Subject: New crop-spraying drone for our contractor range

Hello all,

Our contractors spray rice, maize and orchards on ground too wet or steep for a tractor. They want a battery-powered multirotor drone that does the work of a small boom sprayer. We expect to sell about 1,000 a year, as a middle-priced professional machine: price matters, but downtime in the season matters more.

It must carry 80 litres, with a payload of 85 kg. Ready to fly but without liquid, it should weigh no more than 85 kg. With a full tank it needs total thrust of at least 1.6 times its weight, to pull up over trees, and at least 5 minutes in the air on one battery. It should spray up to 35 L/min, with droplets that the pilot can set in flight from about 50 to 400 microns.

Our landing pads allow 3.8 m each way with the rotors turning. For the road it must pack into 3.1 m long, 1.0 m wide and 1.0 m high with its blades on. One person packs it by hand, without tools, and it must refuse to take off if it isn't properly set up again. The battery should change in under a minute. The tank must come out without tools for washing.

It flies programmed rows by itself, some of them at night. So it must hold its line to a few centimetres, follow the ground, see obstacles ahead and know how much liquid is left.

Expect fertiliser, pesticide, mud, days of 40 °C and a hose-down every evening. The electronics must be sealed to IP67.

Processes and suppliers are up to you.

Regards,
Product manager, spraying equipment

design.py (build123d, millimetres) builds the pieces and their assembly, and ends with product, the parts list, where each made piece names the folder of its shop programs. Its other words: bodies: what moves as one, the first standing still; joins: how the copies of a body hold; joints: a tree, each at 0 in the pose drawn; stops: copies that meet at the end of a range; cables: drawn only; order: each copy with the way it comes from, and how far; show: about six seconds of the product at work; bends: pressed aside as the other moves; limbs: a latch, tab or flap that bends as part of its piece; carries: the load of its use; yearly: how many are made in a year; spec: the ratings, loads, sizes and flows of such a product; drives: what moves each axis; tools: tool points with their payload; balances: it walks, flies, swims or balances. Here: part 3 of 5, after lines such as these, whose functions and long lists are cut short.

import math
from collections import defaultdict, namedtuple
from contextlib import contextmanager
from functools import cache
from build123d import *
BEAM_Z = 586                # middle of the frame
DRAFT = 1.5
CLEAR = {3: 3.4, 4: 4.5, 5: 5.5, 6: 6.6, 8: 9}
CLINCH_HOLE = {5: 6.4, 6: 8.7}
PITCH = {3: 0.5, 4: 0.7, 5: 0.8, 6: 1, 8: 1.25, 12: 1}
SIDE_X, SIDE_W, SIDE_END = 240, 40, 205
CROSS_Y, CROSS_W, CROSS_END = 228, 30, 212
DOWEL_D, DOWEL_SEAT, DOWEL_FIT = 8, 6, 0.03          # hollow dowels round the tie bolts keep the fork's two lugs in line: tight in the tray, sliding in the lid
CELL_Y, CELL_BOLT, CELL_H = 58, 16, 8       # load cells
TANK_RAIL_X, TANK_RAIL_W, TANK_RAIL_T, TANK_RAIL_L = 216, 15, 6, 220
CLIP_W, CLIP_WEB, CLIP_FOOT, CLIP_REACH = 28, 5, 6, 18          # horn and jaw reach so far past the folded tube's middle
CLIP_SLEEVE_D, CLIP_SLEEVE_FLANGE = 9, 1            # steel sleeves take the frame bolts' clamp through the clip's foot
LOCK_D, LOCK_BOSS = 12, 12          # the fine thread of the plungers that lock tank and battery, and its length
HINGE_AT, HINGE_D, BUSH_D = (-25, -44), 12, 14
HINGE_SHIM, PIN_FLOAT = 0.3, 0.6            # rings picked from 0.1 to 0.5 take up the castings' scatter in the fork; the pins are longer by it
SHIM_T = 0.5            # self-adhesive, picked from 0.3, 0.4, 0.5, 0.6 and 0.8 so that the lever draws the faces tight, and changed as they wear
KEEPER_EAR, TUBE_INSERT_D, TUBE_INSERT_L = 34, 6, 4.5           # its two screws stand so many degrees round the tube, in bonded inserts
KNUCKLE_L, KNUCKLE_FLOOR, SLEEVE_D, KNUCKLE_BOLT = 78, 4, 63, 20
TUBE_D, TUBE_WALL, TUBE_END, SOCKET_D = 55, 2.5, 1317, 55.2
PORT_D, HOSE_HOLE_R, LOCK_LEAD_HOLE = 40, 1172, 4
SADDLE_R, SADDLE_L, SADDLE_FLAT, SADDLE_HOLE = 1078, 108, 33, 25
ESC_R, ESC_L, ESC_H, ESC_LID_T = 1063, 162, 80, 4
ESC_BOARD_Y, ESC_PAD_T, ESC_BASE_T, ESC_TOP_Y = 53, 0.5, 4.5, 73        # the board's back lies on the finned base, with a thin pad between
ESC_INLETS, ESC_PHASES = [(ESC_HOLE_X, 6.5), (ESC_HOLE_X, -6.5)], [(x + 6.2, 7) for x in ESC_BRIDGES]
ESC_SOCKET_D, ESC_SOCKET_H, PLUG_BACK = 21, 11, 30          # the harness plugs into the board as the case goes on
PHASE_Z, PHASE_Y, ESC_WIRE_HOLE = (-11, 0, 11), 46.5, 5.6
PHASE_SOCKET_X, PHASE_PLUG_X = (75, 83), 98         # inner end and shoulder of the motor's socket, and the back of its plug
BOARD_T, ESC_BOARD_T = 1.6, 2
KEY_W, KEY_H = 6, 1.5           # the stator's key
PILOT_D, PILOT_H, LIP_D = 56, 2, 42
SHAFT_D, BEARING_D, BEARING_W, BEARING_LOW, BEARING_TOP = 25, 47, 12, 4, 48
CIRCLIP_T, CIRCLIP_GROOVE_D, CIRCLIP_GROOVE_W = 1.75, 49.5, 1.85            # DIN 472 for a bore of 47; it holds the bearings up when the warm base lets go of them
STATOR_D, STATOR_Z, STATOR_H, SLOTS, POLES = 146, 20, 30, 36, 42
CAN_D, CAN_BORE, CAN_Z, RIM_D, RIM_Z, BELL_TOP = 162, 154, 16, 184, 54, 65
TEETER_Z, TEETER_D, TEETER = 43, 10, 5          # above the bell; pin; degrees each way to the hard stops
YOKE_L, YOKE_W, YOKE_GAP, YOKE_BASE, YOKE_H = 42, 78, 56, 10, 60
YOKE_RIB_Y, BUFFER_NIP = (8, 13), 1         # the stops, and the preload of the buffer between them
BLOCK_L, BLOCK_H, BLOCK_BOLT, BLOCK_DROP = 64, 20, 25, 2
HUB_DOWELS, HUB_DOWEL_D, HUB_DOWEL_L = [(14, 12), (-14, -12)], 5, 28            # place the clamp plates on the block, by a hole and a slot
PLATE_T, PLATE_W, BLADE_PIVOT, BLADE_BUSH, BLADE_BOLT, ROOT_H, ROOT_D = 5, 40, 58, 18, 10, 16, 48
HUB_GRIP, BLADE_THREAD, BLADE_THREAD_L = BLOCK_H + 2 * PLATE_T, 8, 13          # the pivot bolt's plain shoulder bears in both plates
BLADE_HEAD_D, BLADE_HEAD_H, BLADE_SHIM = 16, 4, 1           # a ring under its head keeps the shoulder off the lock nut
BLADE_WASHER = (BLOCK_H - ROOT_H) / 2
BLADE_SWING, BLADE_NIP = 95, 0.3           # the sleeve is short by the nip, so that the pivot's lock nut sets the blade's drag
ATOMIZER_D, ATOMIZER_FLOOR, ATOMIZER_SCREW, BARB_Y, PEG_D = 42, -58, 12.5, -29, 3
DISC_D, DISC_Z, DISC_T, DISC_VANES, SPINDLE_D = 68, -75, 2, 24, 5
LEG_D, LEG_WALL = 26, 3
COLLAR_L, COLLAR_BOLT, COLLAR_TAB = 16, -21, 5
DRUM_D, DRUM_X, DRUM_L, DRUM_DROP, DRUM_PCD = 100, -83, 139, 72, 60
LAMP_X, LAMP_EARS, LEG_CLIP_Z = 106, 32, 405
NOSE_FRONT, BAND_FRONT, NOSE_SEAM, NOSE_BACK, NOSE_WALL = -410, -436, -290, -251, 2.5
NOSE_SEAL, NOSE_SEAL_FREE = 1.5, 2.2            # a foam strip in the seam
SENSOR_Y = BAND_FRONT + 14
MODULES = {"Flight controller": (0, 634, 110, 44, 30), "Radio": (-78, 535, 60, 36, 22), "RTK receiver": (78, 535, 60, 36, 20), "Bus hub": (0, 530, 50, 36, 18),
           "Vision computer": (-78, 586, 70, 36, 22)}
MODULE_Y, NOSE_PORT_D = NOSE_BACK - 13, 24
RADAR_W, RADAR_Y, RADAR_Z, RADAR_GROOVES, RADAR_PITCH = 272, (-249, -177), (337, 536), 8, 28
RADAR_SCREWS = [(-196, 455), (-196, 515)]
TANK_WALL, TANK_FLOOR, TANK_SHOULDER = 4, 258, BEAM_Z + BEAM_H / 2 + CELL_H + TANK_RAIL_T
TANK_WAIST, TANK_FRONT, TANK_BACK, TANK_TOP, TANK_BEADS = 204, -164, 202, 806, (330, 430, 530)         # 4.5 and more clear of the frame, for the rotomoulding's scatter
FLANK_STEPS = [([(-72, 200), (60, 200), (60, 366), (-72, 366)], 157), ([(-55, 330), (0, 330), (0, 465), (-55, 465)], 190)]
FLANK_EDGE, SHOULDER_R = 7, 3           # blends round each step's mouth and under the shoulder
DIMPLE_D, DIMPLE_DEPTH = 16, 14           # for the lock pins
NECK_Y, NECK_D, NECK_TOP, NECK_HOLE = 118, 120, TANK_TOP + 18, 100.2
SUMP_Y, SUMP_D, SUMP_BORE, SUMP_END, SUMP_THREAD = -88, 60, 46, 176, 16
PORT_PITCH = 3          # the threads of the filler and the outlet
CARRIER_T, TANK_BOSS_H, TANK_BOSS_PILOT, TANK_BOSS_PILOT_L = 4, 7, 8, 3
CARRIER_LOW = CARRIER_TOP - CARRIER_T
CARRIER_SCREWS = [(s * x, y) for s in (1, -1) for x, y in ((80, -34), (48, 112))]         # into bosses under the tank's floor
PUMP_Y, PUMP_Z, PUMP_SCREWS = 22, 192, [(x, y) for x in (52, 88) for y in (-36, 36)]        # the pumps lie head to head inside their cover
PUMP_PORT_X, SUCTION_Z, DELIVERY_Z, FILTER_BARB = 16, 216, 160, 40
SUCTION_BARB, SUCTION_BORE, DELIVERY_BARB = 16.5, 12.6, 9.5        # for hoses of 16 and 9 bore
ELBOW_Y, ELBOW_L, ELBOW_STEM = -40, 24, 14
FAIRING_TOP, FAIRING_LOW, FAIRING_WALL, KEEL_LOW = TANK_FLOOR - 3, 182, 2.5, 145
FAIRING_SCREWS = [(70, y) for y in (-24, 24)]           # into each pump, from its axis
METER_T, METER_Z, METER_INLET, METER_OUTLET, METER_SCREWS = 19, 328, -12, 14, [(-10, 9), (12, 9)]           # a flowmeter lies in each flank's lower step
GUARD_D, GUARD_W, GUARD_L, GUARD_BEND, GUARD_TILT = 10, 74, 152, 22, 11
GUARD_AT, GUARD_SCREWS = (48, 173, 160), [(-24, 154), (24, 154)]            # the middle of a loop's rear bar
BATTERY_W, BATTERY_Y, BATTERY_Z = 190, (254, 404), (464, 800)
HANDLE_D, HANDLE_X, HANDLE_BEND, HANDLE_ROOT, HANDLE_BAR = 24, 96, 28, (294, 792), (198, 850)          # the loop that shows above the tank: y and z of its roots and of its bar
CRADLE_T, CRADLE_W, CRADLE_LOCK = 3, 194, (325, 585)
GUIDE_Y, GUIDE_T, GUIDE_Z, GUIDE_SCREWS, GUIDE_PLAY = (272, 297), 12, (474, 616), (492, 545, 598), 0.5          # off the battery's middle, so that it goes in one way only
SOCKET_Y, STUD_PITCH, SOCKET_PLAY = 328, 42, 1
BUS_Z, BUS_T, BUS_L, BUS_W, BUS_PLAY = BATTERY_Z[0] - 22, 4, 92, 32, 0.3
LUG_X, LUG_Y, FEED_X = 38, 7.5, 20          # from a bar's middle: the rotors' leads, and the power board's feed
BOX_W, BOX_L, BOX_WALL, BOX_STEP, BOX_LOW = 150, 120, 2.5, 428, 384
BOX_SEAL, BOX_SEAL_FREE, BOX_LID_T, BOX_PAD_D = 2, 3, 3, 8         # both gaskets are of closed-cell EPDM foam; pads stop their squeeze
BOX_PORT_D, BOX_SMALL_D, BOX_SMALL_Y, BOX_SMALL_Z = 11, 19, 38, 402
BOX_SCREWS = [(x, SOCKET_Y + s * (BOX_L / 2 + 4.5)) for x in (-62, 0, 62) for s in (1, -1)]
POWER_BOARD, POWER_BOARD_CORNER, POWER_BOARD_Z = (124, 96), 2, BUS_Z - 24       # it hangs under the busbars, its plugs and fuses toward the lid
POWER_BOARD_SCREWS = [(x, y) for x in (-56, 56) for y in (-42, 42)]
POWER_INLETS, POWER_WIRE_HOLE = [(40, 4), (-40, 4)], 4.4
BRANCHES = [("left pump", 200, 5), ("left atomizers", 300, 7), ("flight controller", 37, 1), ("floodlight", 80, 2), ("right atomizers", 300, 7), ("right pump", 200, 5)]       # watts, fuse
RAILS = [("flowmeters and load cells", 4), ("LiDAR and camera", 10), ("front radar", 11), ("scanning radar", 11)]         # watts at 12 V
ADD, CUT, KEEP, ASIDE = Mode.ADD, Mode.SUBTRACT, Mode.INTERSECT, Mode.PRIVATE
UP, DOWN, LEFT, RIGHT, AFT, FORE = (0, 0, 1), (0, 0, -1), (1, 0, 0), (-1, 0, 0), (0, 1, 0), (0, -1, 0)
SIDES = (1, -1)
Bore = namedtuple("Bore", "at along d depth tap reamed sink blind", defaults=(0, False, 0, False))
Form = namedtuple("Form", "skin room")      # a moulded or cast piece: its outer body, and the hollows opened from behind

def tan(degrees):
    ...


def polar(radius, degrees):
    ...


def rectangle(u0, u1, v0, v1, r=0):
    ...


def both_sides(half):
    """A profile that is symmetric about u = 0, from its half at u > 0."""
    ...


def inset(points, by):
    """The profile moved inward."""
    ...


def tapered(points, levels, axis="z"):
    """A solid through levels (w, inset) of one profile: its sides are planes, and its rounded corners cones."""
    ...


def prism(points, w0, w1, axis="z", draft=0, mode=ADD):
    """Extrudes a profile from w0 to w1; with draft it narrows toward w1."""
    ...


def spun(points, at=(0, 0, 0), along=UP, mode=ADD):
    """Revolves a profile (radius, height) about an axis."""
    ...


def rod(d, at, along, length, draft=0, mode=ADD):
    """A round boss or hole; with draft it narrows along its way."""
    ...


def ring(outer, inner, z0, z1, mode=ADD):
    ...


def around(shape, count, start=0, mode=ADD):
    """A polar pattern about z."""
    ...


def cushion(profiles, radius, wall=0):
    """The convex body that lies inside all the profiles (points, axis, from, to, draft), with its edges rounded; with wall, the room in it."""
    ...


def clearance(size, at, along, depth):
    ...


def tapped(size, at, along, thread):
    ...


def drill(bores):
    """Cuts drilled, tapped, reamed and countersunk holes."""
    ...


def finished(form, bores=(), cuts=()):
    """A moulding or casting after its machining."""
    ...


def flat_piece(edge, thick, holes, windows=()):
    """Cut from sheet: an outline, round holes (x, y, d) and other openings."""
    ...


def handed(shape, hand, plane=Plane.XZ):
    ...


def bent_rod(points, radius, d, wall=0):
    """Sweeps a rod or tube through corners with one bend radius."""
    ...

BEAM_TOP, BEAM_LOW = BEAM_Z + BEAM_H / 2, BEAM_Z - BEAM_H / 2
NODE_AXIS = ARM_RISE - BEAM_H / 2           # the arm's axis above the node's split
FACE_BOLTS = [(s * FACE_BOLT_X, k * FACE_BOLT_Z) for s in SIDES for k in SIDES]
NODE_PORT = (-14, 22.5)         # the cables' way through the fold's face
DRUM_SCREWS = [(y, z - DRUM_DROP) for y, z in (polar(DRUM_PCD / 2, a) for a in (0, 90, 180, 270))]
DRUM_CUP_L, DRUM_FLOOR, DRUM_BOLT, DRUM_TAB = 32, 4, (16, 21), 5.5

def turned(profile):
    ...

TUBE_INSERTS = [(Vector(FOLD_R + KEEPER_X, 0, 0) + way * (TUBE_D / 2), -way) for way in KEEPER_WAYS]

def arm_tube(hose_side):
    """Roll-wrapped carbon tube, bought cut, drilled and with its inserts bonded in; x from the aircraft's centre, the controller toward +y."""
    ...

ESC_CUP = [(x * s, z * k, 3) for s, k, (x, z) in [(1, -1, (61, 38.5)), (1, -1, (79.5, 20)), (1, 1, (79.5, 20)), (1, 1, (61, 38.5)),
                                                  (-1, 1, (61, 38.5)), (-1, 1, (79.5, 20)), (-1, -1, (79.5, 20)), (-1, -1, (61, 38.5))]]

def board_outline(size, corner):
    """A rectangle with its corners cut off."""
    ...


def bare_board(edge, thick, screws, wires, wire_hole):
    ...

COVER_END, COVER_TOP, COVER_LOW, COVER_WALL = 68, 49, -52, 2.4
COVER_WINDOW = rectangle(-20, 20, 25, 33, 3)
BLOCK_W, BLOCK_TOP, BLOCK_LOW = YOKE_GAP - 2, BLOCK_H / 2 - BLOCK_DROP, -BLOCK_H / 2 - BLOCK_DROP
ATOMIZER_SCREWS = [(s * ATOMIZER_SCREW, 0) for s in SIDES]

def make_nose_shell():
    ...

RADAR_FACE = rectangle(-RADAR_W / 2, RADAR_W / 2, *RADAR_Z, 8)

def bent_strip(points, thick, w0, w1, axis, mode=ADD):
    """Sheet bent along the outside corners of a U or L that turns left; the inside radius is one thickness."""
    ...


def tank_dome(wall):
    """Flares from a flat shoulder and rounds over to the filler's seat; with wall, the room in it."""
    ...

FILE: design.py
def tank_body(wall):
    """A dome that overhangs the side beams, over a waist that drops through the frame and a belly that tapers to the outlet."""
    plan = both_sides([(146, -215), (TANK_WAIST, -90), (TANK_WAIST, 110), (160, 215)])
    waist = cushion([(both_sides([(188, TANK_FLOOR), (215, 370), (215, 700)]), "y", -300, 300, 0),
                     ([(-143, TANK_FLOOR), (TANK_BACK, TANK_FLOOR), (TANK_BACK, 700), (TANK_FRONT, 700), (TANK_FRONT, 320)], "x", -300, 300, 0), (plan, "z", 200, 750, 0),
                     (both_sides([(154, -420), (494, 420)]), "z", 750, 200, 16)], 24, wall)
    chest = cushion([([(TANK_FRONT + 10, 520), (150, 520), (150, 690), (-TANK_BACK, 690), (-TANK_BACK, 589)], "x", -300, 300, 0), (inset(plan, 3), "z", 200, 750, 0)], 24, wall)
    with BuildPart() as p:
        add(waist)
        for (profile, floor), radius in zip(FLANK_STEPS, (7, 5)):
            recess = cushion([(profile, "x", TANK_WAIST + 10, floor + radius, 10)], radius, -wall)
            for hand in SIDES:
                add(handed(recess, hand, Plane.YZ), mode=CUT)
                fillet(p.edges(Select.NEW), FLANK_EDGE - wall)
        rounded = p.part
    with BuildPart() as p:
        add([rounded, chest])
        add(tank_dome(wall))
        fillet(p.edges(Select.NEW), SHOULDER_R + wall)
        for s in SIDES:
            r, deep = DIMPLE_D / 2 + wall, DIMPLE_DEPTH + wall       # steep, so that the tank can't cam its lock pins out
            spun([(0, -1), (r, -1), (r - deep * tan(5), deep, 2 + wall), (0, deep)], (s * TANK_WAIST, 0, BEAM_Z), (-s, 0, 0), CUT)
            fillet(p.edges(Select.NEW), 6 - wall)
        for z in TANK_BEADS:        # stiffen the flat back
            bead = [(TANK_BACK + 6, z - 36), (TANK_BACK - 5, z - 8, 14), (TANK_BACK - 5, z + 8, 14), (TANK_BACK + 6, z + 36)]
            prism(inset(bead, -wall), -250, 250, "x", mode=CUT)
    return p.part


@cache
def tank_form():
    return Form(tank_body(0), [tank_body(TANK_WALL)])


TANK_BOSSES = [*(((x, y, TANK_FLOOR), DOWN) for x, y in CARRIER_SCREWS), *(((s * FLANK_STEPS[0][1], y, METER_Z + z), (s, 0, 0)) for s in SIDES for y, z in METER_SCREWS)]
TANK_BORES = [Bore((0, NECK_Y, TANK_TOP), DOWN, NECK_HOLE, TANK_WALL + 2), Bore((0, SUMP_Y, TANK_FLOOR), UP, SUMP_BORE + 0.5, TANK_WALL + 2),
              *(Bore(at, tuple(-Vector(way)), TANK_BOSS_PILOT, TANK_WALL + 2) for at, way in TANK_BOSSES)]


def make_tank():
    return finished(tank_form(), TANK_BORES)


TANK_RAIL_BORES = [Bore((0, s * CELL_Y, TANK_RAIL_T / 2), DOWN, CLEAR[5], TANK_RAIL_T, sink=11.4) for s in SIDES]


def make_tank_rail():
    """Lies on two load cells, spreads their load along the tank's shoulder, and guides its waist."""
    with BuildPart() as p:
        Box(TANK_RAIL_W, TANK_RAIL_L, TANK_RAIL_T)
        drill(TANK_RAIL_BORES)
    return p.part


PUMP_FEET = [(s * x, PUMP_Y + y) for s in SIDES for x, y in PUMP_SCREWS]
CARRIER_PLAN = both_sides([(100, -44, 10), (100, 70, 10), (60, 70, 6), (60, 168, 10)])


def make_pump_carrier():
    """A plate under the tank's floor; it lies inside the tank's outline, so that it lifts out of the frame with it."""
    return flat_piece(CARRIER_PLAN, CARRIER_T, [*((x, y, CLINCH_HOLE[5]) for x, y in PUMP_FEET + GUARD_SCREWS), *((x, y, CLEAR[4]) for x, y in CARRIER_SCREWS)])


FAIRING_FRONT, FAIRING_BACK, KEEL_FRONT = -140, 86, -28
FAIRING_BORES = [Bore((s * PUMP_PORT_X, KEEL_FRONT - 1, DELIVERY_Z), AFT, ELBOW_STEM + 2, 6) for s in SIDES]


def fairing_body(wall):
    """A block that tapers down from the tank's floor, with a keel round the pumps' heads."""
    high = FAIRING_TOP + 30
    belly = cushion([(both_sides([(116, FAIRING_LOW), (142, 210), (154, high)]), "y", -200, 200, 0),
                     ([(FAIRING_FRONT + 24, FAIRING_LOW), (FAIRING_BACK - 4, FAIRING_LOW), (FAIRING_BACK, high), (FAIRING_FRONT - 2, high), (FAIRING_FRONT + 3, 212)], "x", -200, 200, 0),
                     (both_sides([(80, -190), (240, 160)]), "z", high, FAIRING_LOW, 6)], 12, wall)
    keel = cushion([(both_sides([(44, KEEL_LOW), (48, 230)]), "y", -200, 200, 0), ([(KEEL_FRONT + 1, KEEL_LOW), (48, KEEL_LOW), (64, 162), (68, 230), (KEEL_FRONT - 2, 230)], "x", -200, 200, 0)], 8, wall)
    with BuildPart() as p:
        add(belly)
        add(keel)
        fillet(p.edges(Select.NEW), 1.5 + wall)
        prism(rectangle(-200, 200, -200, 200), KEEL_LOW - 1, FAIRING_TOP, mode=KEEP)
    return p.part


@cache
def pump_cover_form():
    """The filter's bowl stands out through its floor; the carrier's tongue and the pumps' plugs pass over its lower back wall."""
    notch = prism(rectangle(-104, 104, FAIRING_BACK - 16, FAIRING_BACK + 16, 8), FAIRING_TOP, 223, draft=10, mode=ASIDE)
    bowl = rod(SUMP_D + 21, (0, SUMP_Y, FAIRING_LOW + 24), DOWN, 24, 4, ASIDE)
    holes = [rod(4.7, (s * x, PUMP_Y + y, FAIRING_LOW + FAIRING_WALL), DOWN, FAIRING_WALL, 1, ASIDE) for s in SIDES for x, y in FAIRING_SCREWS]
    return Form(fairing_body(0), [fairing_body(FAIRING_WALL), notch, bowl, *holes])


def make_pump_cover():
    return finished(pump_cover_form(), FAIRING_BORES)


GUARD_BACK = GUARD_AT[1] + GUARD_D / 2 + CARRIER_T
GUARD_FACE = [(62, GUARD_AT[2] - 9, 3), (62, GUARD_AT[2] + 9, 3), (32, GUARD_AT[2] + 9, 5), (32, CARRIER_LOW)]         # half of the stem, seen from behind
GUARD_FOOT = GUARD_SCREWS[0][1] - 12
GUARD_PATH = [(x, y, 0) for x, y in both_sides([(0.5, 0), (GUARD_W / 2, 0), (GUARD_W / 2, -GUARD_L)])]


def make_guard_stem():
    """Hangs from the carrier's tongue, and carries both loops by their rear bars"""
    with BuildPart() as p:
        bent_strip([(GUARD_BACK, GUARD_FACE[0][1]), (GUARD_BACK, CARRIER_LOW), (GUARD_FOOT, CARRIER_LOW)], CARRIER_T, -GUARD_FACE[0][0], GUARD_FACE[0][0], "x")
        prism(both_sides(GUARD_FACE), GUARD_FOOT, GUARD_BACK, "y", mode=KEEP)
        drill([clearance(5, (x, y, CARRIER_LOW), DOWN, CARRIER_T) for x, y in GUARD_SCREWS])
    return p.part


def make_guard_loop():
    """A flat ring of rod. Its ends meet in the middle of its rear bar, where the weld to the stem closes it."""
    return bent_rod(GUARD_PATH, GUARD_BEND, GUARD_D)


# ======== Battery bay ========

CRADLE_FRONT, CRADLE_BACK, CRADLE_LOW, CRADLE_HALF, CRADLE_TAB = CROSS_Y + CROSS_W / 2, BATTERY_Y[1], BATTERY_Z[0] - CRADLE_T, CRADLE_W / 2 + CRADLE_T, 73
CRADLE_WINDOW = rectangle(-20, 20, SOCKET_Y - 36, SOCKET_Y + 36, 4)
CRADLE_SIDE = [(CRADLE_FRONT + 10, CRADLE_LOW), (CRADLE_BACK, CRADLE_LOW), (CRADLE_BACK, CRADLE_LOW + 40), (350, BEAM_TOP), (CRADLE_FRONT + 6, BEAM_TOP), (CRADLE_FRONT + 6, BEAM_LOW), (CRADLE_FRONT + 10, BEAM_LOW)]
SOCKET_SCREWS = [(s * 30, SOCKET_Y + k * 28) for s in SIDES for k in SIDES]
GUIDE_MID = sum(GUIDE_Y) / 2
CRADLE_BORES = [*(Bore((s * CRADLE_HALF, *CRADLE_LOCK), (-s, 0, 0), LOCK_D + 0.3, CRADLE_T) for s in SIDES),
                *(clearance(5, (s * CRADLE_HALF, GUIDE_MID, z), (-s, 0, 0), CRADLE_T) for s in SIDES for z in GUIDE_SCREWS),
                *(Bore((x, CRADLE_FRONT, BEAM_Z + z), AFT, CLINCH_HOLE[6], CRADLE_T) for x, z in FACE_BOLTS)]


def make_battery_cradle():
    """A U that hangs on the rear cross beam by two tabs."""
    with BuildPart() as p:
        bent_strip([(-CRADLE_HALF, BEAM_TOP), (-CRADLE_HALF, CRADLE_LOW), (CRADLE_HALF, CRADLE_LOW), (CRADLE_HALF, BEAM_TOP)], CRADLE_T, CRADLE_FRONT, CRADLE_BACK, "y")
        prism(CRADLE_SIDE, -CRADLE_HALF, CRADLE_HALF, "x", mode=KEEP)
        tab = bent_strip([(CRADLE_TAB, CRADLE_FRONT), (CRADLE_HALF, CRADLE_FRONT), (CRADLE_HALF, CRADLE_FRONT + 10)], CRADLE_T, BEAM_LOW, BEAM_TOP, "z", ASIDE)
        add([tab, tab.mirror(Plane.YZ)])
        prism(CRADLE_WINDOW, CRADLE_LOW, BATTERY_Z[0], mode=CUT)
        drill([*CRADLE_BORES, *(clearance(4, (x, y, CRADLE_LOW), UP, CRADLE_T) for x, y in SOCKET_SCREWS)])
    return p.part


GUIDE_BORES = [tapped(5, (GUIDE_T / 2, 0, z), RIGHT, GUIDE_T + 2) for z in GUIDE_SCREWS]


def make_battery_guide():
    """A slide rail on each side of the cradle. The two take the battery's weight fore, aft and sideways, and have it in line before it meets the socket."""
    with BuildPart() as p:
        prism(rectangle(-GUIDE_T / 2, GUIDE_T / 2, GUIDE_Y[0] - GUIDE_MID, GUIDE_Y[1] - GUIDE_MID), *GUIDE_Z)
        drill(GUIDE_BORES)
    return p.part


def about_socket(half_x, half_y, r=0):
    return rectangle(-half_x, half_x, SOCKET_Y - half_y, SOCKET_Y + half_y, r)


STUDS, STUD_D = [(0, SOCKET_Y + s * STUD_PITCH / 2) for s in SIDES], 18
BOX_TOP, BOX_BAY, BOX_RIM = CRADLE_LOW - BOX_SEAL, STUD_PITCH / 2 + BUS_W / 2 + BUS_PLAY, about_socket(BOX_W / 2 + 5, BOX_L / 2 + 11, 9)
BOX_LID_Z, LUG_Z = BOX_LOW - BOX_SEAL - BOX_LID_T, BUS_Z - 4.6
LEAD_PORTS = [y + k * LUG_Y for _, y in STUDS for k in SIDES]
SMALL_PORTS = {"Twin seal": [(s, BOX_SMALL_Y) for s in SIDES], "Trunk seal": [(s, -BOX_SMALL_Y) for s in SIDES], "Sensor seal": [(-1, 0)]}          # side, and y from the socket
SEAL_WAYS = {"Twin seal": [(5, -3.5, 0), (5, 3.5, 0)], "Trunk seal": [(6, -3, 0), (3, 4, 3), (3, 4, -3)], "Sensor seal": [(4, -4.5, -2), (4, 0, 4), (4, 4.5, -2)]}          # each lead's size and place
BOX_BORES = [*(Bore((s * BOX_W / 2, y, LUG_Z), (-s, 0, 0), BOX_PORT_D, 5) for s in SIDES for y in LEAD_PORTS),
             *(Bore((s * BOX_W / 2, SOCKET_Y + y, BOX_SMALL_Z), (-s, 0, 0), BOX_SMALL_D, 5) for ports in SMALL_PORTS.values() for s, y in ports)]
BOX_DRAFT = 0.7


def box_side(z):
    """The outside of the box's drafted side wall at a height."""
    return BOX_W / 2 - (z - BOX_LOW) * tan(BOX_DRAFT)

@cache
def power_box_form():
    """Open only below, to its lid. The busbars lie in its narrow top, keyed by the walls and parted by a rib; the board hangs under the shoulders."""
    def chambers(wall):
        def half(width, z):
            return width - (z - BOX_LOW) * tan(BOX_DRAFT)
        bay, shoulder = BOX_BAY + BOX_WALL + (BUS_Z + BUS_T - BOX_LOW) * tan(BOX_DRAFT), BOX_STEP + BOX_WALL
        side = both_sides([(BOX_L / 2, BOX_LOW - 5), (half(BOX_L / 2, shoulder), shoulder, 5), (half(bay, shoulder), shoulder, 1.5), (half(bay, BOX_TOP), BOX_TOP, 5)])
        with BuildPart() as p:
            prism(inset([(SOCKET_Y + y, *more) for y, *more in side], wall), -BOX_W, BOX_W, "x")
            prism(about_socket(BOX_W / 2 - wall, BOX_L), BOX_LOW, BOX_TOP + 1, draft=BOX_DRAFT, mode=KEEP)
            ends = p.faces().sort_by(Axis.X)
            fillet([edge for end in (ends[0], ends[-1]) for edge in end.edges().sort_by(Axis.Z)[1:]], 4 - wall)
        return p.part
    with BuildPart() as skin:
        add(chambers(0))
        prism(BOX_RIM, BOX_LOW, BOX_LOW + 3, draft=DRAFT)
        fillet(skin.edges(Select.NEW).group_by(Axis.Z)[-1], 1.2)
        for x, y in SOCKET_SCREWS:
            rod(BOX_PAD_D, (x, y, BOX_TOP), UP, BOX_SEAL, 3)
        for x, y in BOX_SCREWS:
            rod(BOX_PAD_D, (x, y, BOX_LOW), DOWN, BOX_SEAL, 3)
    with BuildPart() as room:
        add(chambers(BOX_WALL))
        prism(about_socket(BOX_W, 1.2), BOX_TOP, BOX_STEP, draft=0.6, mode=CUT)
        fillet([edge for edge in room.edges(Select.NEW) if edge.center().Z > BOX_STEP + 1], 0.8)
        for x, y in POWER_BOARD_SCREWS:
            rod(6.6, (x, SOCKET_Y + y, POWER_BOARD_Z), UP, BOX_STEP + BOX_WALL - POWER_BOARD_Z, -1, CUT)
    holes = [rod(2.4, (x, SOCKET_Y + y, POWER_BOARD_Z), UP, 9.5, 0.5, ASIDE) for x, y in POWER_BOARD_SCREWS]
    holes += [rod(d, (x, y, BOX_TOP - BOX_WALL), UP, high, 1, ASIDE) for d, high, points in ((STUD_D + 0.6, BOX_WALL, STUDS), (4.7, BOX_WALL + BOX_SEAL, SOCKET_SCREWS)) for x, y in points]
    holes += [rod(4, (x, y, BOX_LOW - BOX_SEAL), UP, BOX_SEAL + 3, 0.5, ASIDE) for x, y in BOX_SCREWS]
    return Form(skin.part, [room.part, *holes])


def make_power_box():
    return finished(power_box_form(), BOX_BORES)


SOCKET_GASKET = about_socket(39, 39, 4), [*((x, y, STUD_D) for x, y in STUDS), *((x, y, BOX_PAD_D + 0.4) for x, y in SOCKET_SCREWS)], []
BOX_GASKET = BOX_RIM, [(x, y, BOX_PAD_D + 0.4) for x, y in BOX_SCREWS], [about_socket(BOX_W / 2 - BOX_WALL, BOX_L / 2 - 4, 6)]


def make_socket_gasket():
    edge, holes, _ = SOCKET_GASKET
    return flat_piece(edge, BOX_SEAL_FREE, holes)


def make_power_box_gasket():
    edge, holes, windows = BOX_GASKET
    return flat_piece(edge, BOX_SEAL_FREE, holes, windows)


def make_power_box_lid():
    """No lead is fast to it; a duckbill valve in its middle drains the box."""
    return flat_piece(BOX_RIM, BOX_LID_T, [(0, SOCKET_Y, 12), *((x, y, CLEAR[3]) for x, y in BOX_SCREWS)])


BUS_NUTS = [*((s * LUG_X, k * LUG_Y) for s in SIDES for k in SIDES), (FEED_X, 0)]


def make_busbar():
    return flat_piece(rectangle(-BUS_L / 2, BUS_L / 2, -BUS_W / 2, BUS_W / 2, 2), BUS_T, [(0, 0, CLEAR[8]), *((x, y, CLINCH_HOLE[5]) for x, y in BUS_NUTS)])


def branch_plug(k):
    return 16 * (k - (len(BRANCHES) - 1) / 2), 38


def rail_plug(k):
    return 24 * (k - (len(RAILS) - 1) / 2), -38


def meter_plug(side, k):
    return 56 * side, -22 + 14 * k


def make_power_board():
    return bare_board(board_outline(POWER_BOARD, POWER_BOARD_CORNER), BOARD_T, POWER_BOARD_SCREWS, POWER_INLETS, POWER_WIRE_HOLE)


# ======== Bought parts ========

HEADS = {"ISO4762": {3: (5.5, 3), 4: (7, 4), 5: (8.5, 5), 6: (10, 6), 8: (13, 8)}, "ISO7380": {3: (5.7, 1.65), 4: (7.6, 2.2), 5: (9.5, 2.75), 6: (10.5, 3.3), 8: (14, 4.4)},
         "ISO10642": {4: (9, 2.48), 5: (11.2, 3.1)}, "TAPPING": {2.9: (5.5, 2.4), 3.5: (6.6, 2.9)}}
NUTS = {4: (7, 3.2, 5), 5: (8, 4.7, 6.2), 6: (10, 5.2, 7), 8: (13, 6.8, 9.2)}       # across flats, hexagon's height, height
SCREW_NAMES = {"ISO4762": "Cap screw", "ISO7380": "Button screw", "ISO10642": "Countersunk screw", "TAPPING": "Tapping screw"}


def hexagon(flats):
    return [polar(flats / math.sqrt(3), 60 * k) for k in range(6)]


def screw_shape(kind, d, length):
    across, high = HEADS[kind][d]
    r, top = across / 2, 0 if kind == "ISO10642" else high
    head = {"ISO4762": [(d / 2, 0), (r, 0), (r, high - 0.4), (r - 0.4, high)], "ISO10642": [(d / 2, -high), (r, 0)]}.get(kind, [(d / 2, 0), (r, 0), (r, high / 4), (0.8 * r, 0.7 * high), (0.45 * r, high)])
    tip = [(0.1 * d, -length), (d / 2, 0.8 * d - length)] if kind == "TAPPING" else [(0.4 * d, -length), (d / 2, 0.1 * d - length)]
    with BuildPart() as p:
        spun([(0, -length), *tip, *head, (0, top)])
        prism(hexagon(0.6 * d), top, top - high / 2, mode=CUT)
    return p.part


def blade_bolt():
    """A shoulder screw with a low head."""
    with BuildPart() as p:
        add(stepped(0, (BLADE_THREAD, -HUB_GRIP - BLADE_THREAD_L, -HUB_GRIP), (BLADE_BOLT, -HUB_GRIP, 0), (BLADE_HEAD_D, 0, BLADE_HEAD_H)))
        prism(hexagon(5), BLADE_HEAD_H, BLADE_HEAD_H - 3, mode=CUT)
    return p.part


def nut_shape(d):
    flats, hexagon_h, height = NUTS[d]
    with BuildPart() as p:
        prism(hexagon(flats), 0, hexagon_h)
        rod(0.9 * flats, (0, 0, 0), UP, height)
        rod(d, (0, 0, 0), UP, height, mode=CUT)
    return p.part


def stepped(bore, *steps):
    """A bush, washer or grommet from its bore and its steps (diameter, from, to)."""
    return turned([(bore / 2, steps[0][1]), *(p for d, z0, z1 in steps for p in ((d / 2, z0), (d / 2, z1))), (bore / 2, steps[-1][2])])


def e_clip(groove, outside, thick):
    with BuildPart() as p:
        ring(outside, groove, 0, thick)
        prism([(0, -0.42 * groove), (outside, -0.6 * groove), (outside, 0.6 * groove), (0, 0.42 * groove)], 0, thick, mode=CUT)
    return p.part


def circlip():
    """As it lies in its groove: widest at its back, with an eye at each end."""
    r, back, lug, gap = CIRCLIP_GROOVE_D / 2, 4.4, 6.4, 11
    with BuildPart() as p:
        rod(2 * r, (0, 0, 0), UP, CIRCLIP_T)
        rod(2 * (r - back + 1), (1, 0, 0), UP, CIRCLIP_T, mode=CUT)
        for s in SIDES:
            rod(lug - 0.4, (*polar(r - lug / 2 - 0.2, s * (gap + 8)), 0), UP, CIRCLIP_T)
            rod(2.5, (*polar(r - lug / 2 - 0.2, s * (gap + 8)), 0), UP, CIRCLIP_T, mode=CUT)
        prism([(0, 0), polar(2 * r, -gap), polar(2 * r, gap)], 0, CIRCLIP_T, mode=CUT)
    return p.part


def female(d, at, along, depth):
    return {"male": False, "d": d, "pitch": PITCH[d], "from": list(at), "to": list(Vector(at) + Vector(along) * depth)}


def male(d, at, along, length):
    return female(d, at, along, length) | {"male": True}


def tap_holes(threads):
    for t in threads:
        way = Vector(t["to"]) - Vector(t["from"])
        rod(t["d"], t["from"], way, way.length, mode=CUT)


def stator():
    """Laminations on a carrier, and a coil on each tooth."""
    low, high = STATOR_Z, STATOR_Z + STATOR_H
    with BuildPart() as tooth:
        prism(rectangle(55, 70.4, -3.9, 3.9), low - 4, high + 2.5)
        prism([(69, -4.8), (STATOR_D / 2 - 0.2, -4.8), (STATOR_D / 2 - 0.2, 4.8), (69, 4.8)], low, high)
    with BuildPart() as p:
        spun([(PILOT_D / 2, low), (31, low), (31, low + 12), (48, low + 12), (48, low), (56, low), (56, high), (48, high), (48, low + 16), (31, low + 16), (31, high), (PILOT_D / 2, high)])
        around(rod(12, (39.5, 0, low), UP, STATOR_H, mode=ASIDE), 8, mode=CUT)
        around(tooth.part, SLOTS)
        prism(rectangle(PILOT_D / 2 - KEY_H, 29, -KEY_W / 2, KEY_W / 2), low + 0.2, high)
    return p.part


def magnet_ring():
    with BuildPart() as p:
        ring(CAN_BORE - 0.06, STATOR_D + 1.4, STATOR_Z, STATOR_Z + STATOR_H)
        around(prism(rectangle(70, CAN_BORE / 2 - 0.8, -0.8, 0.8), STATOR_Z, STATOR_Z + STATOR_H, mode=ASIDE), POLES, mode=CUT)
    return p.part


def block(points, w0, w1, axis="z"):
    with BuildPart() as p:
        prism(points, w0, w1, axis)
    return p.part


def arm_lamp():
    """Lies against the inside of the cover's end, with its lens in the window."""
    def wall(z):
        return COVER_END - 2 - COVER_WALL + (z - COVER_LOW) * tan(DRAFT) - 0.03, z
    with BuildPart() as p:
        prism([(56, 21), wall(21), wall(37), (56, 37)], -24, 24, "y")
        prism(inset(COVER_WINDOW, 0.3), 60, COVER_END, "x")
    return p.part


def rod_antenna():
    with BuildPart() as p:
        prism(rectangle(-7, 7, -8, 5, 2), 0, -10, "y")
        spun([(0, -6), (3.2, -6), (2.8, -86, 2), (0, -86)], (0, -5, 0))
        rod(CLEAR[4], (0, 0, 0), FORE, 10, mode=CUT)
    return p.part


SPINDLE_END, ATOMIZER_TOP = DISC_Z + 3, ATOMIZER_FLOOR + 44
ATOMIZER_THREADS = [female(3, (x, y, ATOMIZER_FLOOR), UP, 8) for x, y in ATOMIZER_SCREWS]
SPINDLE_THREADS = [female(3, (0, 0, SPINDLE_END), UP, 8)]


def atomizer_motor():
    with BuildPart() as p:
        rod(35, (0, 0, ATOMIZER_FLOOR), UP, ATOMIZER_TOP - ATOMIZER_FLOOR)
        rod(SPINDLE_D + 0.1, (0, 0, ATOMIZER_FLOOR), UP, 38, mode=CUT)
        tap_holes(ATOMIZER_THREADS)
    return p.part


def atomizer_spindle():
    with BuildPart() as p:
        rod(SPINDLE_D, (0, 0, SPINDLE_END), UP, ATOMIZER_FLOOR + 37.9 - SPINDLE_END)
        prism(rectangle(2, 3, -3, 3), SPINDLE_END, SPINDLE_END + 8.5, mode=CUT)
        tap_holes(SPINDLE_THREADS)
    return p.part


LEAD_SOCKET_D, LEAD_SOCKET_H, PUMP_SOCKET = 10, 8, (70, 58, 41)         # where the leads of pumps and flowmeters unplug, so that the tank lifts out


def lead_plug():
    """Its cable leaves toward +x."""
    with BuildPart() as p:
        rod(14, (0, 0, 0), UP, 18)
        rod(9, (0, 0, 13), LEFT, 20)
        rod(LEAD_SOCKET_D - 0.04, (0, 0, 0), UP, LEAD_SOCKET_H, mode=CUT)
    return p.part


PUMP_PAD, PUMP_BARB, PUMP_MOUTH = FAIRING_LOW + FAIRING_WALL - PUMP_Z, -54, -45


def pump_threads(hand):
    return [female(4, (hand * x, y, PUMP_PAD), UP, 9) for x, y in FAIRING_SCREWS]


def pump_case():
    """The left one, along x from the aircraft's middle: the head, with both its ports forward, then the gear motor above its axis."""
    foot, suction, delivery = CARRIER_LOW - PUMP_Z, SUCTION_Z - PUMP_Z, DELIVERY_Z - PUMP_Z
    with BuildPart() as p:
        spun([(0, 1), (42, 1, 3), (42, 39, 3), (0, 39)], along=LEFT)
        spun([(0, 38), (26, 38), (26, 108, 4), (0, 108)], (0, 0, 22), LEFT)
        prism(rectangle(44, 96, -44, 44, 6), foot - 5, foot)
        prism(rectangle(44, 96, -14, 14), 30, foot)
        for x, y in FAIRING_SCREWS:
            rod(11, (x, y, PUMP_PAD), UP, 22 - PUMP_PAD)
        rod(14, PUMP_SOCKET, FORE, PUMP_SOCKET[1])
        rod(LEAD_SOCKET_D, PUMP_SOCKET, AFT, LEAD_SOCKET_H)
        rod(SUCTION_BARB, (PUMP_PORT_X, 0, suction), FORE, -PUMP_BARB)
        rod(ELBOW_STEM + 5, (PUMP_PORT_X, 0, delivery), FORE, -PUMP_MOUTH)
        spun([(0, 2.5), (6.05, 2.5), (6.05, 5), (36, 5), (36, 34), (6.05, 34), (6.05, 38), (0, 38)], along=LEFT, mode=CUT)
        rod(SUCTION_BORE, (PUMP_PORT_X, 0, suction), FORE, -PUMP_BARB, mode=CUT)
        rod(ELBOW_STEM - 0.04, (PUMP_PORT_X, 0, delivery), FORE, -PUMP_MOUTH, mode=CUT)
        for x, y in PUMP_SCREWS:
            rod(CLEAR[5], (x, y, foot), DOWN, 5, mode=CUT)
        tap_holes(pump_threads(1))
    return p.part


SUCTION_LAP = 12            # of the hose over each spigot


def suction_hose():
    """From the strainer to a pump, with a clip round each end."""
    length = PUMP_Y + PUMP_BARB - SUMP_Y - FILTER_BARB + 2 * SUCTION_LAP
    with BuildPart() as p:
        ring(22, 16, 0, length)
        for z in (1, length - 8):
            ring(23.2, 22, z, z + 7)
    return p.part


def hose_elbow():
    """Its stem, along +y, pushes into a pump's delivery port; its spigot points to +x."""
    stem = PUMP_Y + PUMP_MOUTH - ELBOW_Y + 14
    with BuildPart() as p:
        spun([(0, -10), (10, -10, 5), (10, 10), (ELBOW_STEM / 2, 10), (ELBOW_STEM / 2, stem), (0, stem)], along=AFT)
        rod(SUCTION_BARB, (0, 0, 0), LEFT, ELBOW_L)
        rod(ELBOW_STEM - 2.4, (0, -6.5, 0), AFT, stem + 6.5, mode=CUT)
        rod(SUCTION_BORE, (0, 0, 0), LEFT, ELBOW_L, mode=CUT)
    return p.part


SEAL_FREE, SEAL_T = 3, 2.4          # flat gaskets, free and squeezed
CAP_SKIRT, BOWL_SKIRT, STRAINER_H = 14, SUMP_THREAD - 2, 60


def screw_cap(d, skirt, ribs, vent=0):
    """Ribbed for the hand; z from the end of the neck that it shuts."""
    r, top = d / 2, SEAL_T + 3
    with BuildPart() as p:
        spun([(vent / 2, SEAL_T), (r, SEAL_T), (r, -skirt), (r + 3, -skirt), (r + 2.6, top, 2), (vent / 2, top)])
        around(prism(rectangle(r + 2, r + 7, -1.5, 1.5), -skirt, top - 4, draft=DRAFT, mode=ASIDE), ribs)
    return p.part


def filter_bowl():
    """It carries only the strainer, so that it comes off by hand with the hoses in place."""
    return screw_cap(SUMP_D, BOWL_SKIRT, 12).mirror(Plane.XY)


def tank_outlet():
    """A strainer housing, welded under the tank, with a spigot toward each pump. The strainer holds its poppet open, so that it shuts as the bowl comes off; the poppet is left out"""
    r, barb, shoulder = SUMP_D / 2, SUCTION_BARB / 2, SUMP_END + STRAINER_H
    with BuildPart() as p:
        spun([(0, SUMP_END), (r, SUMP_END), (r, SUMP_END + SUMP_THREAD), (r - 3, SUMP_END + SUMP_THREAD + 1), (r - 3, TANK_FLOOR - 4), (r + 5, TANK_FLOOR - 3), (r + 5, TANK_FLOOR),
              (SUMP_BORE / 2, TANK_FLOOR), (SUMP_BORE / 2, TANK_FLOOR + TANK_WALL), (0, TANK_FLOOR + TANK_WALL)])
        for s in SIDES:
            spun([(0, 0), (barb, 0), (barb, FILTER_BARB - 9), (barb + 0.9, FILTER_BARB - 8.5), (barb - 0.3, FILTER_BARB), (0, FILTER_BARB)], (s * PUMP_PORT_X, 0, SUCTION_Z), AFT)
        spun([(0, SUMP_END), (SUMP_BORE / 2, SUMP_END), (SUMP_BORE / 2, shoulder), (17, shoulder), (17, shoulder + 3), (20, shoulder + 6), (20, TANK_FLOOR + TANK_WALL), (0, TANK_FLOOR + TANK_WALL)], mode=CUT)
        for s in SIDES:
            rod(SUCTION_BORE + 0.4, (s * PUMP_PORT_X, 0, SUCTION_Z), AFT, FILTER_BARB, mode=CUT)
    return p.part


def strainer():
    """A basket with a sealing rim, standing in the bowl; the mesh in its windows is left out"""
    rim = SUMP_BORE / 2 - 0.3
    with BuildPart() as p:
        spun([(0, 0), (18, 0), (19.5, STRAINER_H), (rim, STRAINER_H), (rim, STRAINER_H + SEAL_FREE), (17.5, STRAINER_H + SEAL_FREE), (16.5, 1.5), (0, 1.5)])
        around(prism(rectangle(10, 25, -9, 9), 12, STRAINER_H - 5, mode=ASIDE), 4, mode=CUT)
    return p.part


def pump_rotor():
    with BuildPart() as p:
        spun([(0, 2.6), (6, 2.6), (6, 30), (26, 30), (26, 33.9), (6, 33.9), (6, 37.9), (0, 37.9)], along=LEFT)
        for angle in (90, 210, 330):
            rod(20, (6, *polar(19, angle)), LEFT, 25)
    return p.part


METER_HALF, METER_SPIGOT, METER_BACK, COUPLING_L = 17, 18, METER_OUTLET + 9, 46


def flowmeter():
    """Both its spigots point down. Its screws pass right through, so that it fits either flank."""
    end, way = -METER_HALF - METER_SPIGOT, -6
    with BuildPart() as p:
        prism(rectangle(METER_INLET - 12, METER_BACK, -METER_HALF, METER_HALF, 5), -METER_T / 2, METER_T / 2, "x")
        rod(LEAD_SOCKET_D, (0, METER_BACK, 0), AFT, LEAD_SOCKET_H)
        for y, outside, bore in ((METER_INLET, SUCTION_BARB, SUCTION_BORE), (METER_OUTLET, DELIVERY_BARB, 7.4)):
            rod(outside, (0, y, end), UP, METER_SPIGOT)
            rod(bore, (0, y, end), UP, way + 5 - end, mode=CUT)
        rod(7, (0, METER_INLET, way), AFT, METER_OUTLET - METER_INLET, mode=CUT)
        for y, z in METER_SCREWS:
            rod(CLEAR[4], (-METER_T / 2, y, z), LEFT, METER_T, mode=CUT)
    return p.part


def hose_coupling():
    """Pushes onto the flowmeter's outlet; both its halves shut as it parts."""
    bore = DELIVERY_BARB / 2 - 0.02
    return turned([(bore, 0), (11, 0), (11, 22), (8, 28), (DELIVERY_BARB / 2, 28), (DELIVERY_BARB / 2, COUPLING_L), (3.7, COUPLING_L), (3.7, METER_SPIGOT), (bore, METER_SPIGOT)])


CELL_TONGUE = TANK_RAIL_X - SIDE_X
CELL_THREADS = [*(female(5, (0, s * CELL_BOLT, 0), UP, CELL_H) for s in SIDES), female(5, (CELL_TONGUE, 0, CELL_H), DOWN, CELL_H - 1.5)]


def load_cell():
    """Bolted on the side beam; a tank rail is screwed to the end of its tongue."""
    with BuildPart() as p:
        prism(rectangle(-12, 16, -CELL_BOLT - 8, CELL_BOLT + 8, 3), 0, CELL_H)
        prism(rectangle(CELL_TONGUE - 6, 0, -9, 9, 4), 1.5, CELL_H)
        tap_holes(CELL_THREADS)
    return p.part


def lock_pin(grip, pin, ramp=0):
    """A sprung plunger; its shoulder is at z = 0. Pulled and given a quarter turn, it stays back. A ramp faces +x."""
    r, end = LOCK_D / 2, -LOCK_BOSS - grip - 1
    with BuildPart() as p:
        spun([(0, end - pin), (3, end - pin), (4, end + 1 - pin), (4, end), (r, end), (r, 0), (9, 0), (9, 5), (5, 5), (5, 10), (12, 14), (12, 20, 3), (0, 20)])
        if ramp:
            prism([(4 - ramp, end - pin), (4, end - pin), (4, end)], -5, 5, "y", mode=CUT)
    return p.part


SOCKET_THREADS = [female(4, (x, y, BATTERY_Z[0]), UP, 7.6) for x, y in SOCKET_SCREWS]
SOCKET_NOSE = inset(CRADLE_WINDOW, 1)


def battery_socket():
    z = BATTERY_Z[0]
    with BuildPart() as p:
        prism(about_socket(38, 38, 5), z, z + 8)
        add(tapered(SOCKET_NOSE, [(CRADLE_LOW, 0), (z + 23, 0), (z + 28, 2.5)]))
        for x, y in STUDS:
            rod(STUD_D, (x, y, z), DOWN, z - BUS_Z - BUS_T)
            rod(8, (x, y, z), DOWN, z - BUS_Z + 11)
        tap_holes(SOCKET_THREADS)
    return p.part


def battery():
    """It slides on the cradle's guides; its contacts float, and clear the socket's body, so that they carry no load."""
    (front, back), (low, high), half, (near, far) = BATTERY_Y, BATTERY_Z, BATTERY_W / 2, GUIDE_Y
    root = CRADLE_W / 2 - GUIDE_T - GUIDE_PLAY
    with BuildPart() as p:
        prism([(-half, front, 8), (half, front, 8), (half, back, 30), (-half, back, 30)], low, high)
        fillet(p.faces().sort_by(Axis.Z)[-1].edges(), 6)
        chamfer(p.faces().sort_by(Axis.Z)[0].edges(), 3)
        add([prism(rectangle(x - 6, x + 6, z, z + 88, 3), back, back - 4, "y", mode=ASIDE) for x in range(-54, 55, 18) for z in (low + 18, low + 118, low + 218)], mode=CUT)      # cooling grid
        add(bent_rod([(x, *yz) for x, yz in ((HANDLE_X, HANDLE_ROOT), (HANDLE_X, HANDLE_BAR), (-HANDLE_X, HANDLE_BAR), (-HANDLE_X, HANDLE_ROOT))], HANDLE_BEND, HANDLE_D))
        for s in SIDES:
            spun([(0, 0), (17, 0, 3), (17, 34, 5), (0, 34)], (s * (HANDLE_X - 20), *HANDLE_ROOT), (s, 0, 0))
        prism([(SOCKET_Y + y, high + z, r) for y, z, r in ((10, 1, 0), (10, -12, 4), (-10, -12, 0), (-10, -36, 8), (36, -36, 12), (36, 1, 0))], -55, 55, "x", mode=CUT)        # a grip over its centre of mass
        prism(about_socket(38 + SOCKET_PLAY, 38 + SOCKET_PLAY, 5), low, low + 8.5, mode=CUT)
        prism(rectangle(-56, 56, front, back), low, low + 5, mode=CUT)
        prism(inset(SOCKET_NOSE, -SOCKET_PLAY), low, low + 28.5, mode=CUT)
        for s in SIDES:
            rod(9.5, (s * half, *CRADLE_LOCK), (-s, 0, 0), 10, mode=CUT)
            groove = rectangle(s * root, s * (half + 10), near - GUIDE_PLAY, far + GUIDE_PLAY)
            add(tapered(groove, [(low, -8), (low + 24, 0), (GUIDE_Z[1] + 4, 0)]), mode=CUT)         # with a flared mouth
    return p.part


def cable_lug():
    """A ring lug under a busbar, with its barrel along +y."""
    with BuildPart() as p:
        prism(rectangle(-6, 6, -6, 12, 3), 0, -2)
        rod(CLEAR[5], (0, 0, 0), DOWN, 2, mode=CUT)
        rod(9, (0, 10, LUG_Z - BUS_Z), AFT, 12)
    return p.part


FEED_BARREL = (0, 10, -10)


def feed_lug():
    """A flag lug under a busbar, with its barrel downward."""
    with BuildPart() as p:
        prism(rectangle(-5, 5, -5, 14, 3), 0, -2)
        rod(CLEAR[5], (0, 0, 0), DOWN, 2, mode=CUT)
        rod(7, FEED_BARREL, UP, 9)
    return p.part


def module(name):
    _, _, width, height, depth = MODULES[name]
    with BuildPart() as p:
        prism(rectangle(-width / 2, width / 2, -height / 2, height / 2, 3), 0, -depth, "y")
        prism(rectangle(-width / 2 - 9, width / 2 + 9, -6, 6, 3), 0, -2, "y")
        prism(rectangle(-width / 4, width / 4, -5, 5, 1), -depth, -depth - 5, "y")        # keyed sockets
        for s in SIDES:
            rod(3.2, (s * (width / 2 + 5), 0, 0), FORE, 2, mode=CUT)
    return p.part


SENSOR_SEAL = 8


def sensor(plate, screws, z, lens_d, bulge, body):
    """A LiDAR or camera: a flange on the hood's bosses, a shoulder for its gasket, a barrel through the band, and its case behind."""
    out = SENSOR_Y - BAND_FRONT
    with BuildPart() as p:
        prism(rectangle(-plate[0], plate[0], z - plate[1], z + plate[1], 5), SENSOR_Y, SENSOR_Y + 2, "y")
        spun([(0, -body), (lens_d / 2, -body), (lens_d / 2, out), (lens_d / 4, out + bulge, lens_d / 2), (0, out + bulge)], (0, SENSOR_Y, z), FORE)
        rod(lens_d + SENSOR_SEAL, (0, SENSOR_Y, z), FORE, out - NOSE_WALL - SEAL_T)
        for x, k in screws:
            rod(3.2, (x, SENSOR_Y, k), AFT, 2, mode=CUT)
    return p.part


RADAR_THREADS = [female(5, (s * (RADAR_W / 2 - 3), y, z), (-s, 0, 0), 12) for s in SIDES for y, z in RADAR_SCREWS]


def front_radar():
    with BuildPart() as p:
        prism(inset(RADAR_FACE, 3), RADAR_Y[1], RADAR_Y[1] - 26, "y")
        prism(inset(RADAR_FACE, 10), RADAR_Y[1], RADAR_Y[0] + 14, "y")
        tap_holes(RADAR_THREADS)
    return p.part


DRUM_THREADS = [female(4, (DRUM_FLOOR, y, z), LEFT, 8) for y, z in DRUM_SCREWS]


def drum_radar():
    with BuildPart() as p:
        spun([(0, 0), (DRUM_D / 2, 0, 2), (DRUM_D / 2, DRUM_L - 3, 6), (0, DRUM_L - 3)], (DRUM_FLOOR, 0, -DRUM_DROP), LEFT)
        tap_holes(DRUM_THREADS)
    return p.part


LAMP_FACE, LAMP_EAR_T = rectangle(-46, 46, -79, -28, 7), 9


def floodlight():
    with BuildPart() as p:
        prism(LAMP_FACE, -46, -COLLAR_TAB - 1, "y")
        for s in SIDES:
            prism(rectangle(s * LAMP_EARS - 7, s * LAMP_EARS + 7, -30, -15, 3), -COLLAR_TAB, -COLLAR_TAB - LAMP_EAR_T, "y")
            rod(CLEAR[4], (s * LAMP_EARS, -COLLAR_TAB, COLLAR_BOLT), FORE, LAMP_EAR_T, mode=CUT)
        prism(inset(LAMP_FACE, 3), -46, -43, "y", mode=CUT)
        add([prism(rectangle(s * x - 1.6, s * x + 1.6, -80, -32), -COLLAR_TAB - 1, -34, "y", mode=ASIDE) for s in SIDES for x in range(8, 40, 6)], mode=CUT)        # cooling fins
    return p.part


SIGNAL_WAYS = {"CAN": (-9, 0), "lamp": (9.5, 0), "lock": (7.5, -6.5)}       # where these leads enter the controller's plug
PLUG_MOUTH = ESC_BOARD_Y - ESC_BOARD_T - ESC_SOCKET_H - SADDLE_FLAT


def keyed_round(d, z0, z1):
    """A connector's shell, with a flat so that it mates one way only."""
    return rod(d, (0, 0, z0), UP, z1 - z0, mode=ASIDE) & prism(rectangle(-d, d / 2 - 1, -d, d), z0, z1, mode=ASIDE)


def controller_plug():
    """The moulded end of the arm's harness. It seals in the controller's lid, and its skirt lines the hole through saddle and tube."""
    with BuildPart() as p:
        ring(SADDLE_HOLE - 0.1, SADDLE_HOLE - 2, TUBE_D / 2 - TUBE_WALL - 2 - SADDLE_FLAT, 0)
        rod(SADDLE_HOLE - 0.1, (0, 0, PLUG_BACK - SADDLE_FLAT), UP, PLUG_MOUTH + 6 + SADDLE_FLAT - PLUG_BACK)
        rod(SADDLE_HOLE + 1.5, (0, 0, 0), UP, ESC_LID_T)
        rod(SADDLE_HOLE + 3, (0, 0, ESC_LID_T), UP, 1)
        add(keyed_round(ESC_SOCKET_D + 0.6, PLUG_MOUTH - 0.5, PLUG_MOUTH + 6), mode=CUT)
    return p.part


def controller_socket():
    with BuildPart() as p:
        add(keyed_round(ESC_SOCKET_D, 0, ESC_SOCKET_H))
        chamfer(p.faces().sort_by(Axis.Z)[-1].edges(), 0.8)
        for _, y in ESC_INLETS:
            rod(ESC_WIRE_HOLE - 0.2, (0, y, 0), DOWN, ESC_BOARD_T + 1)
    return p.part


def phase_face(half, low, high):
    """The outline of the motor's connector; one corner is cut off as its key."""
    return [(PHASE_Y - low, -half), (PHASE_Y + high, -half), (PHASE_Y + high, half - 3), (PHASE_Y + high - 3, half), (PHASE_Y - low, half)]


def phase_socket():
    (inner, shoulder), wall = PHASE_SOCKET_X, ESC_CUP[1][0]
    with BuildPart() as p:
        prism(phase_face(17, 5.5, 5.5), ESC_L / 2 + 0.2, shoulder, "x")
        prism(phase_face(15, 3.5, 3.5), shoulder, shoulder + 8, "x")
        for z in PHASE_Z:
            spun([(0, inner), (4.2, inner), (4.2, wall), (4.3, wall), (4.3, shoulder), (0, shoulder)], (0, PHASE_Y, z), LEFT)
    return p.part


def phase_plug():
    with BuildPart() as p:
        prism(phase_face(17, 5.5, 5.5), PHASE_SOCKET_X[1], PHASE_PLUG_X, "x")
        prism(phase_face(14.9, 3.4, 3.4), PHASE_SOCKET_X[1], PHASE_SOCKET_X[1] + 8.3, "x", mode=CUT)
    return p.part


TANK_BOSS_THREADS = [female(4, (0, 0, TANK_BOSS_H), DOWN, TANK_BOSS_H - 0.4)]


def tank_boss():
    with BuildPart() as p:
        rod(16, (0, 0, 0), UP, TANK_BOSS_H)
        rod(TANK_BOSS_PILOT, (0, 0, 0), DOWN, TANK_BOSS_PILOT_L)
        tap_holes(TANK_BOSS_THREADS)
    return p.part


def cable_seal(hole, wall, ways, tight=1.3):
    """A grommet that grips its wall, with a tight hole (d, x, y) for each lead; z = 0 is the wall's outside."""
    grip = wall - 0.2
    with BuildPart() as p:
        add(stepped(0, (hole + tight + 1.7, -grip - 1.6, -grip), (hole + tight, -grip, 0), (hole + 3, 0, 1.6)))
        for d, x, y in ways:
            rod(d, (x, y, 2), DOWN, wall + 4, mode=CUT)
    return p.part


NOSE_WAYS = {"trunk": (6, 3.5, 0), "CAN": (4, 3.5, 6.5), "coax": (3, 8.3, 4)}


def nose_seal():
    return cable_seal(NOSE_PORT_D, 3, {(d, s * x, k * z) for d, x, z in NOSE_WAYS.values() for s in SIDES for k in SIDES})


def seam_strip():
    """Stuck round the hood's rim."""
    with BuildPart() as p:
        extrude(make_nose_shell().faces().sort_by(Axis.Y)[-1], NOSE_SEAL_FREE, dir=AFT)
    return p.part


def port_liner():
    """Lines the knuckle's port, with a rounded mouth for the harness to slide over."""
    bore, seat = PORT_D / 2 - 2, PORT_D / 2
    return turned([(bore, 0.1 - SHIM_T, 1.5), (seat + 0.4, 0.1 - SHIM_T), (seat + 0.4, 0), (seat, 0), (seat, KNUCKLE_FLOOR), (seat + 3, KNUCKLE_FLOOR), (seat + 3, KNUCKLE_FLOOR + 2), (bore, KNUCKLE_FLOOR + 2, 1.5)])


def port_guard():
    """Covers the edges of the node's port; y from the port's middle, z from the node's split."""
    half, high = (NODE_PORT[1] - NODE_PORT[0]) / 2, NODE_AXIS + PORT_D / 2
    port = both_sides([(half, 0), (half - high * tan(DRAFT), high)])
    with BuildPart() as p:
        prism(port, -SHIM_T - 0.1, -7, "x")
        prism([(*corner[:2], 3) for corner in inset(port, 1.5)], 0, -7, "x", mode=CUT)
    return p.part


def leg_clip():
    with BuildPart() as p:
        ring(LEG_D + 1.4, LEG_D, -6, 6)
        spun(rectangle(4.8, 5.5, -6, 6), (LEG_D / 2 + 5.6, 0, 0))
    return p.part


def port_thread(male, d, z0, z1):
    return {"male": male, "d": d, "pitch": PORT_PITCH, "from": [0, 0, z0], "to": [0, 0, z1]}


def unit(name, grams, finish, **more):
    return {"bought": name, "grams": grams, "finish": finish, **more}


STEEL, BLACK, GREY = "stainless steel", "#2b2b2d plastic", "#8f8e96 plastic"
TUBE = unit("carbon fibre tube 55 x 50, cut and drilled, with two bonded M3 inserts", 545, "#29292b plastic", material="carbon fibre", threads=[female(3, at, way, TUBE_INSERT_L) for at, way in TUBE_INSERTS])
SPRAY_MOTOR, PUMP, MOTOR = "sealed brushless motor 3544 with CAN driver, 68 V 150 W, 24000 rpm", "peristaltic pump 20 L/min with brushless gear motor and CAN driver, 68 V 200 W", "frameless outrunner motor 146 x 30, 36N42P, 68 V 5000 W"
BOUGHT = {
    "Front tube": (lambda: arm_tube(0), TUBE),
    "Rear tube left": (lambda: arm_tube(-1), TUBE),
    "Rear tube right": (lambda: arm_tube(1), TUBE),
    "Stator": (stator, unit(MOTOR, 1750, "copper", material="copper")),
    "Magnet ring": (magnet_ring, unit(MOTOR, 320, "nickel", material="NdFeB")),
    "Bearing outer ring": (lambda: stepped(32.1, (BEARING_D, 0, BEARING_W)), {"bought": "BEARING 6005", "finish": "steel"}),          # ordered as 6005-2RS, with a seal on each side
    "Bearing inner ring": (lambda: stepped(SHAFT_D, (32, 0, BEARING_W)), {"bought": "BEARING 6005", "finish": "steel"}),
    "Bearing circlip": (circlip, unit("internal circlip DIN 472 47 x 1.75, stainless", 6, STEEL, material="stainless spring steel 301")),
    "Hinge bush": (lambda: stepped(HINGE_D + 0.03, (BUSH_D + 0.04, -12, 0), (20, 0, 1)), unit("flanged bronze plain bearing 12 x 14 x 13", 6, "brass", material="phosphor bronze")),

    "Teeter bush": (lambda: stepped(TEETER_D + 0.03, (TEETER_D + 2.02, -12, 0), (15, 0, 0.95)), unit("flanged plain bearing 10 x 12 x 13", 1, BLACK, material="acetal (POM)")),
    "Blade sleeve": (lambda: stepped(BLADE_BOLT + 0.1, (BLADE_BUSH - 0.2, 0, BLOCK_H - BLADE_NIP)), unit("stainless spacer sleeve 10.1 x 17.8 x 19.7", 26, STEEL, material="stainless steel 304")),
    "Blade bolt": (blade_bolt, unit("low-head shoulder screw 10 x 30, M8, stainless A2-70", 29, STEEL, material="stainless steel 304", threads=[male(BLADE_THREAD, (0, 0, -HUB_GRIP), DOWN, BLADE_THREAD_L)])),
    "Blade shim": (lambda: stepped(BLADE_BOLT + 0.1, (BLADE_HEAD_D, 0, BLADE_SHIM)), unit("shim ring DIN 988 10 x 16 x 1", 1, STEEL, material="stainless steel 304")),
    "Friction washer": (lambda: stepped(BLADE_BUSH + 0.2, (38, 0, BLADE_WASHER)), unit("nylon friction washer 18 x 38 x 2", 2, "#d8d6d0 plastic", material="PA6")),
    "Buffer": (lambda: block(rectangle(-17, 17, -7, 7, 3), 0, TEETER_Z + BLOCK_LOW - PLATE_T - YOKE_BASE + BUFFER_NIP), unit("rubber buffer block 34 x 14 x 17", 9, "black rubber", material="rubber NR")),
    "Hub dowel": (lambda: stepped(0, (HUB_DOWEL_D + 0.02, 0, HUB_DOWEL_L)), unit("dowel pin ISO 8734 5 m6 x 28, stainless", 4, STEEL, material="stainless steel 420")),
    "Node dowel": (lambda: stepped(6.4, (DOWEL_D, 1 - DOWEL_SEAT, DOWEL_SEAT - 1)), unit("hollow dowel 8 x 6.4 x 10, stainless", 1.4, STEEL, material="stainless steel 304")),
    "Hinge shim": (lambda: stepped(HINGE_D + 0.1, (18, 0, HINGE_SHIM)), unit("shim ring DIN 988 12 x 18 x 0.3", 0.3, STEEL, material="stainless steel 304")),
    "Clip sleeve": (lambda: stepped(6.4, (CLIP_SLEEVE_D + 0.3, 0, CLIP_FOOT), (13, CLIP_FOOT, CLIP_FOOT + CLIP_SLEEVE_FLANGE)), unit("flanged compression limiter M6 x 6, stainless", 2, STEEL, material="stainless steel 304")),
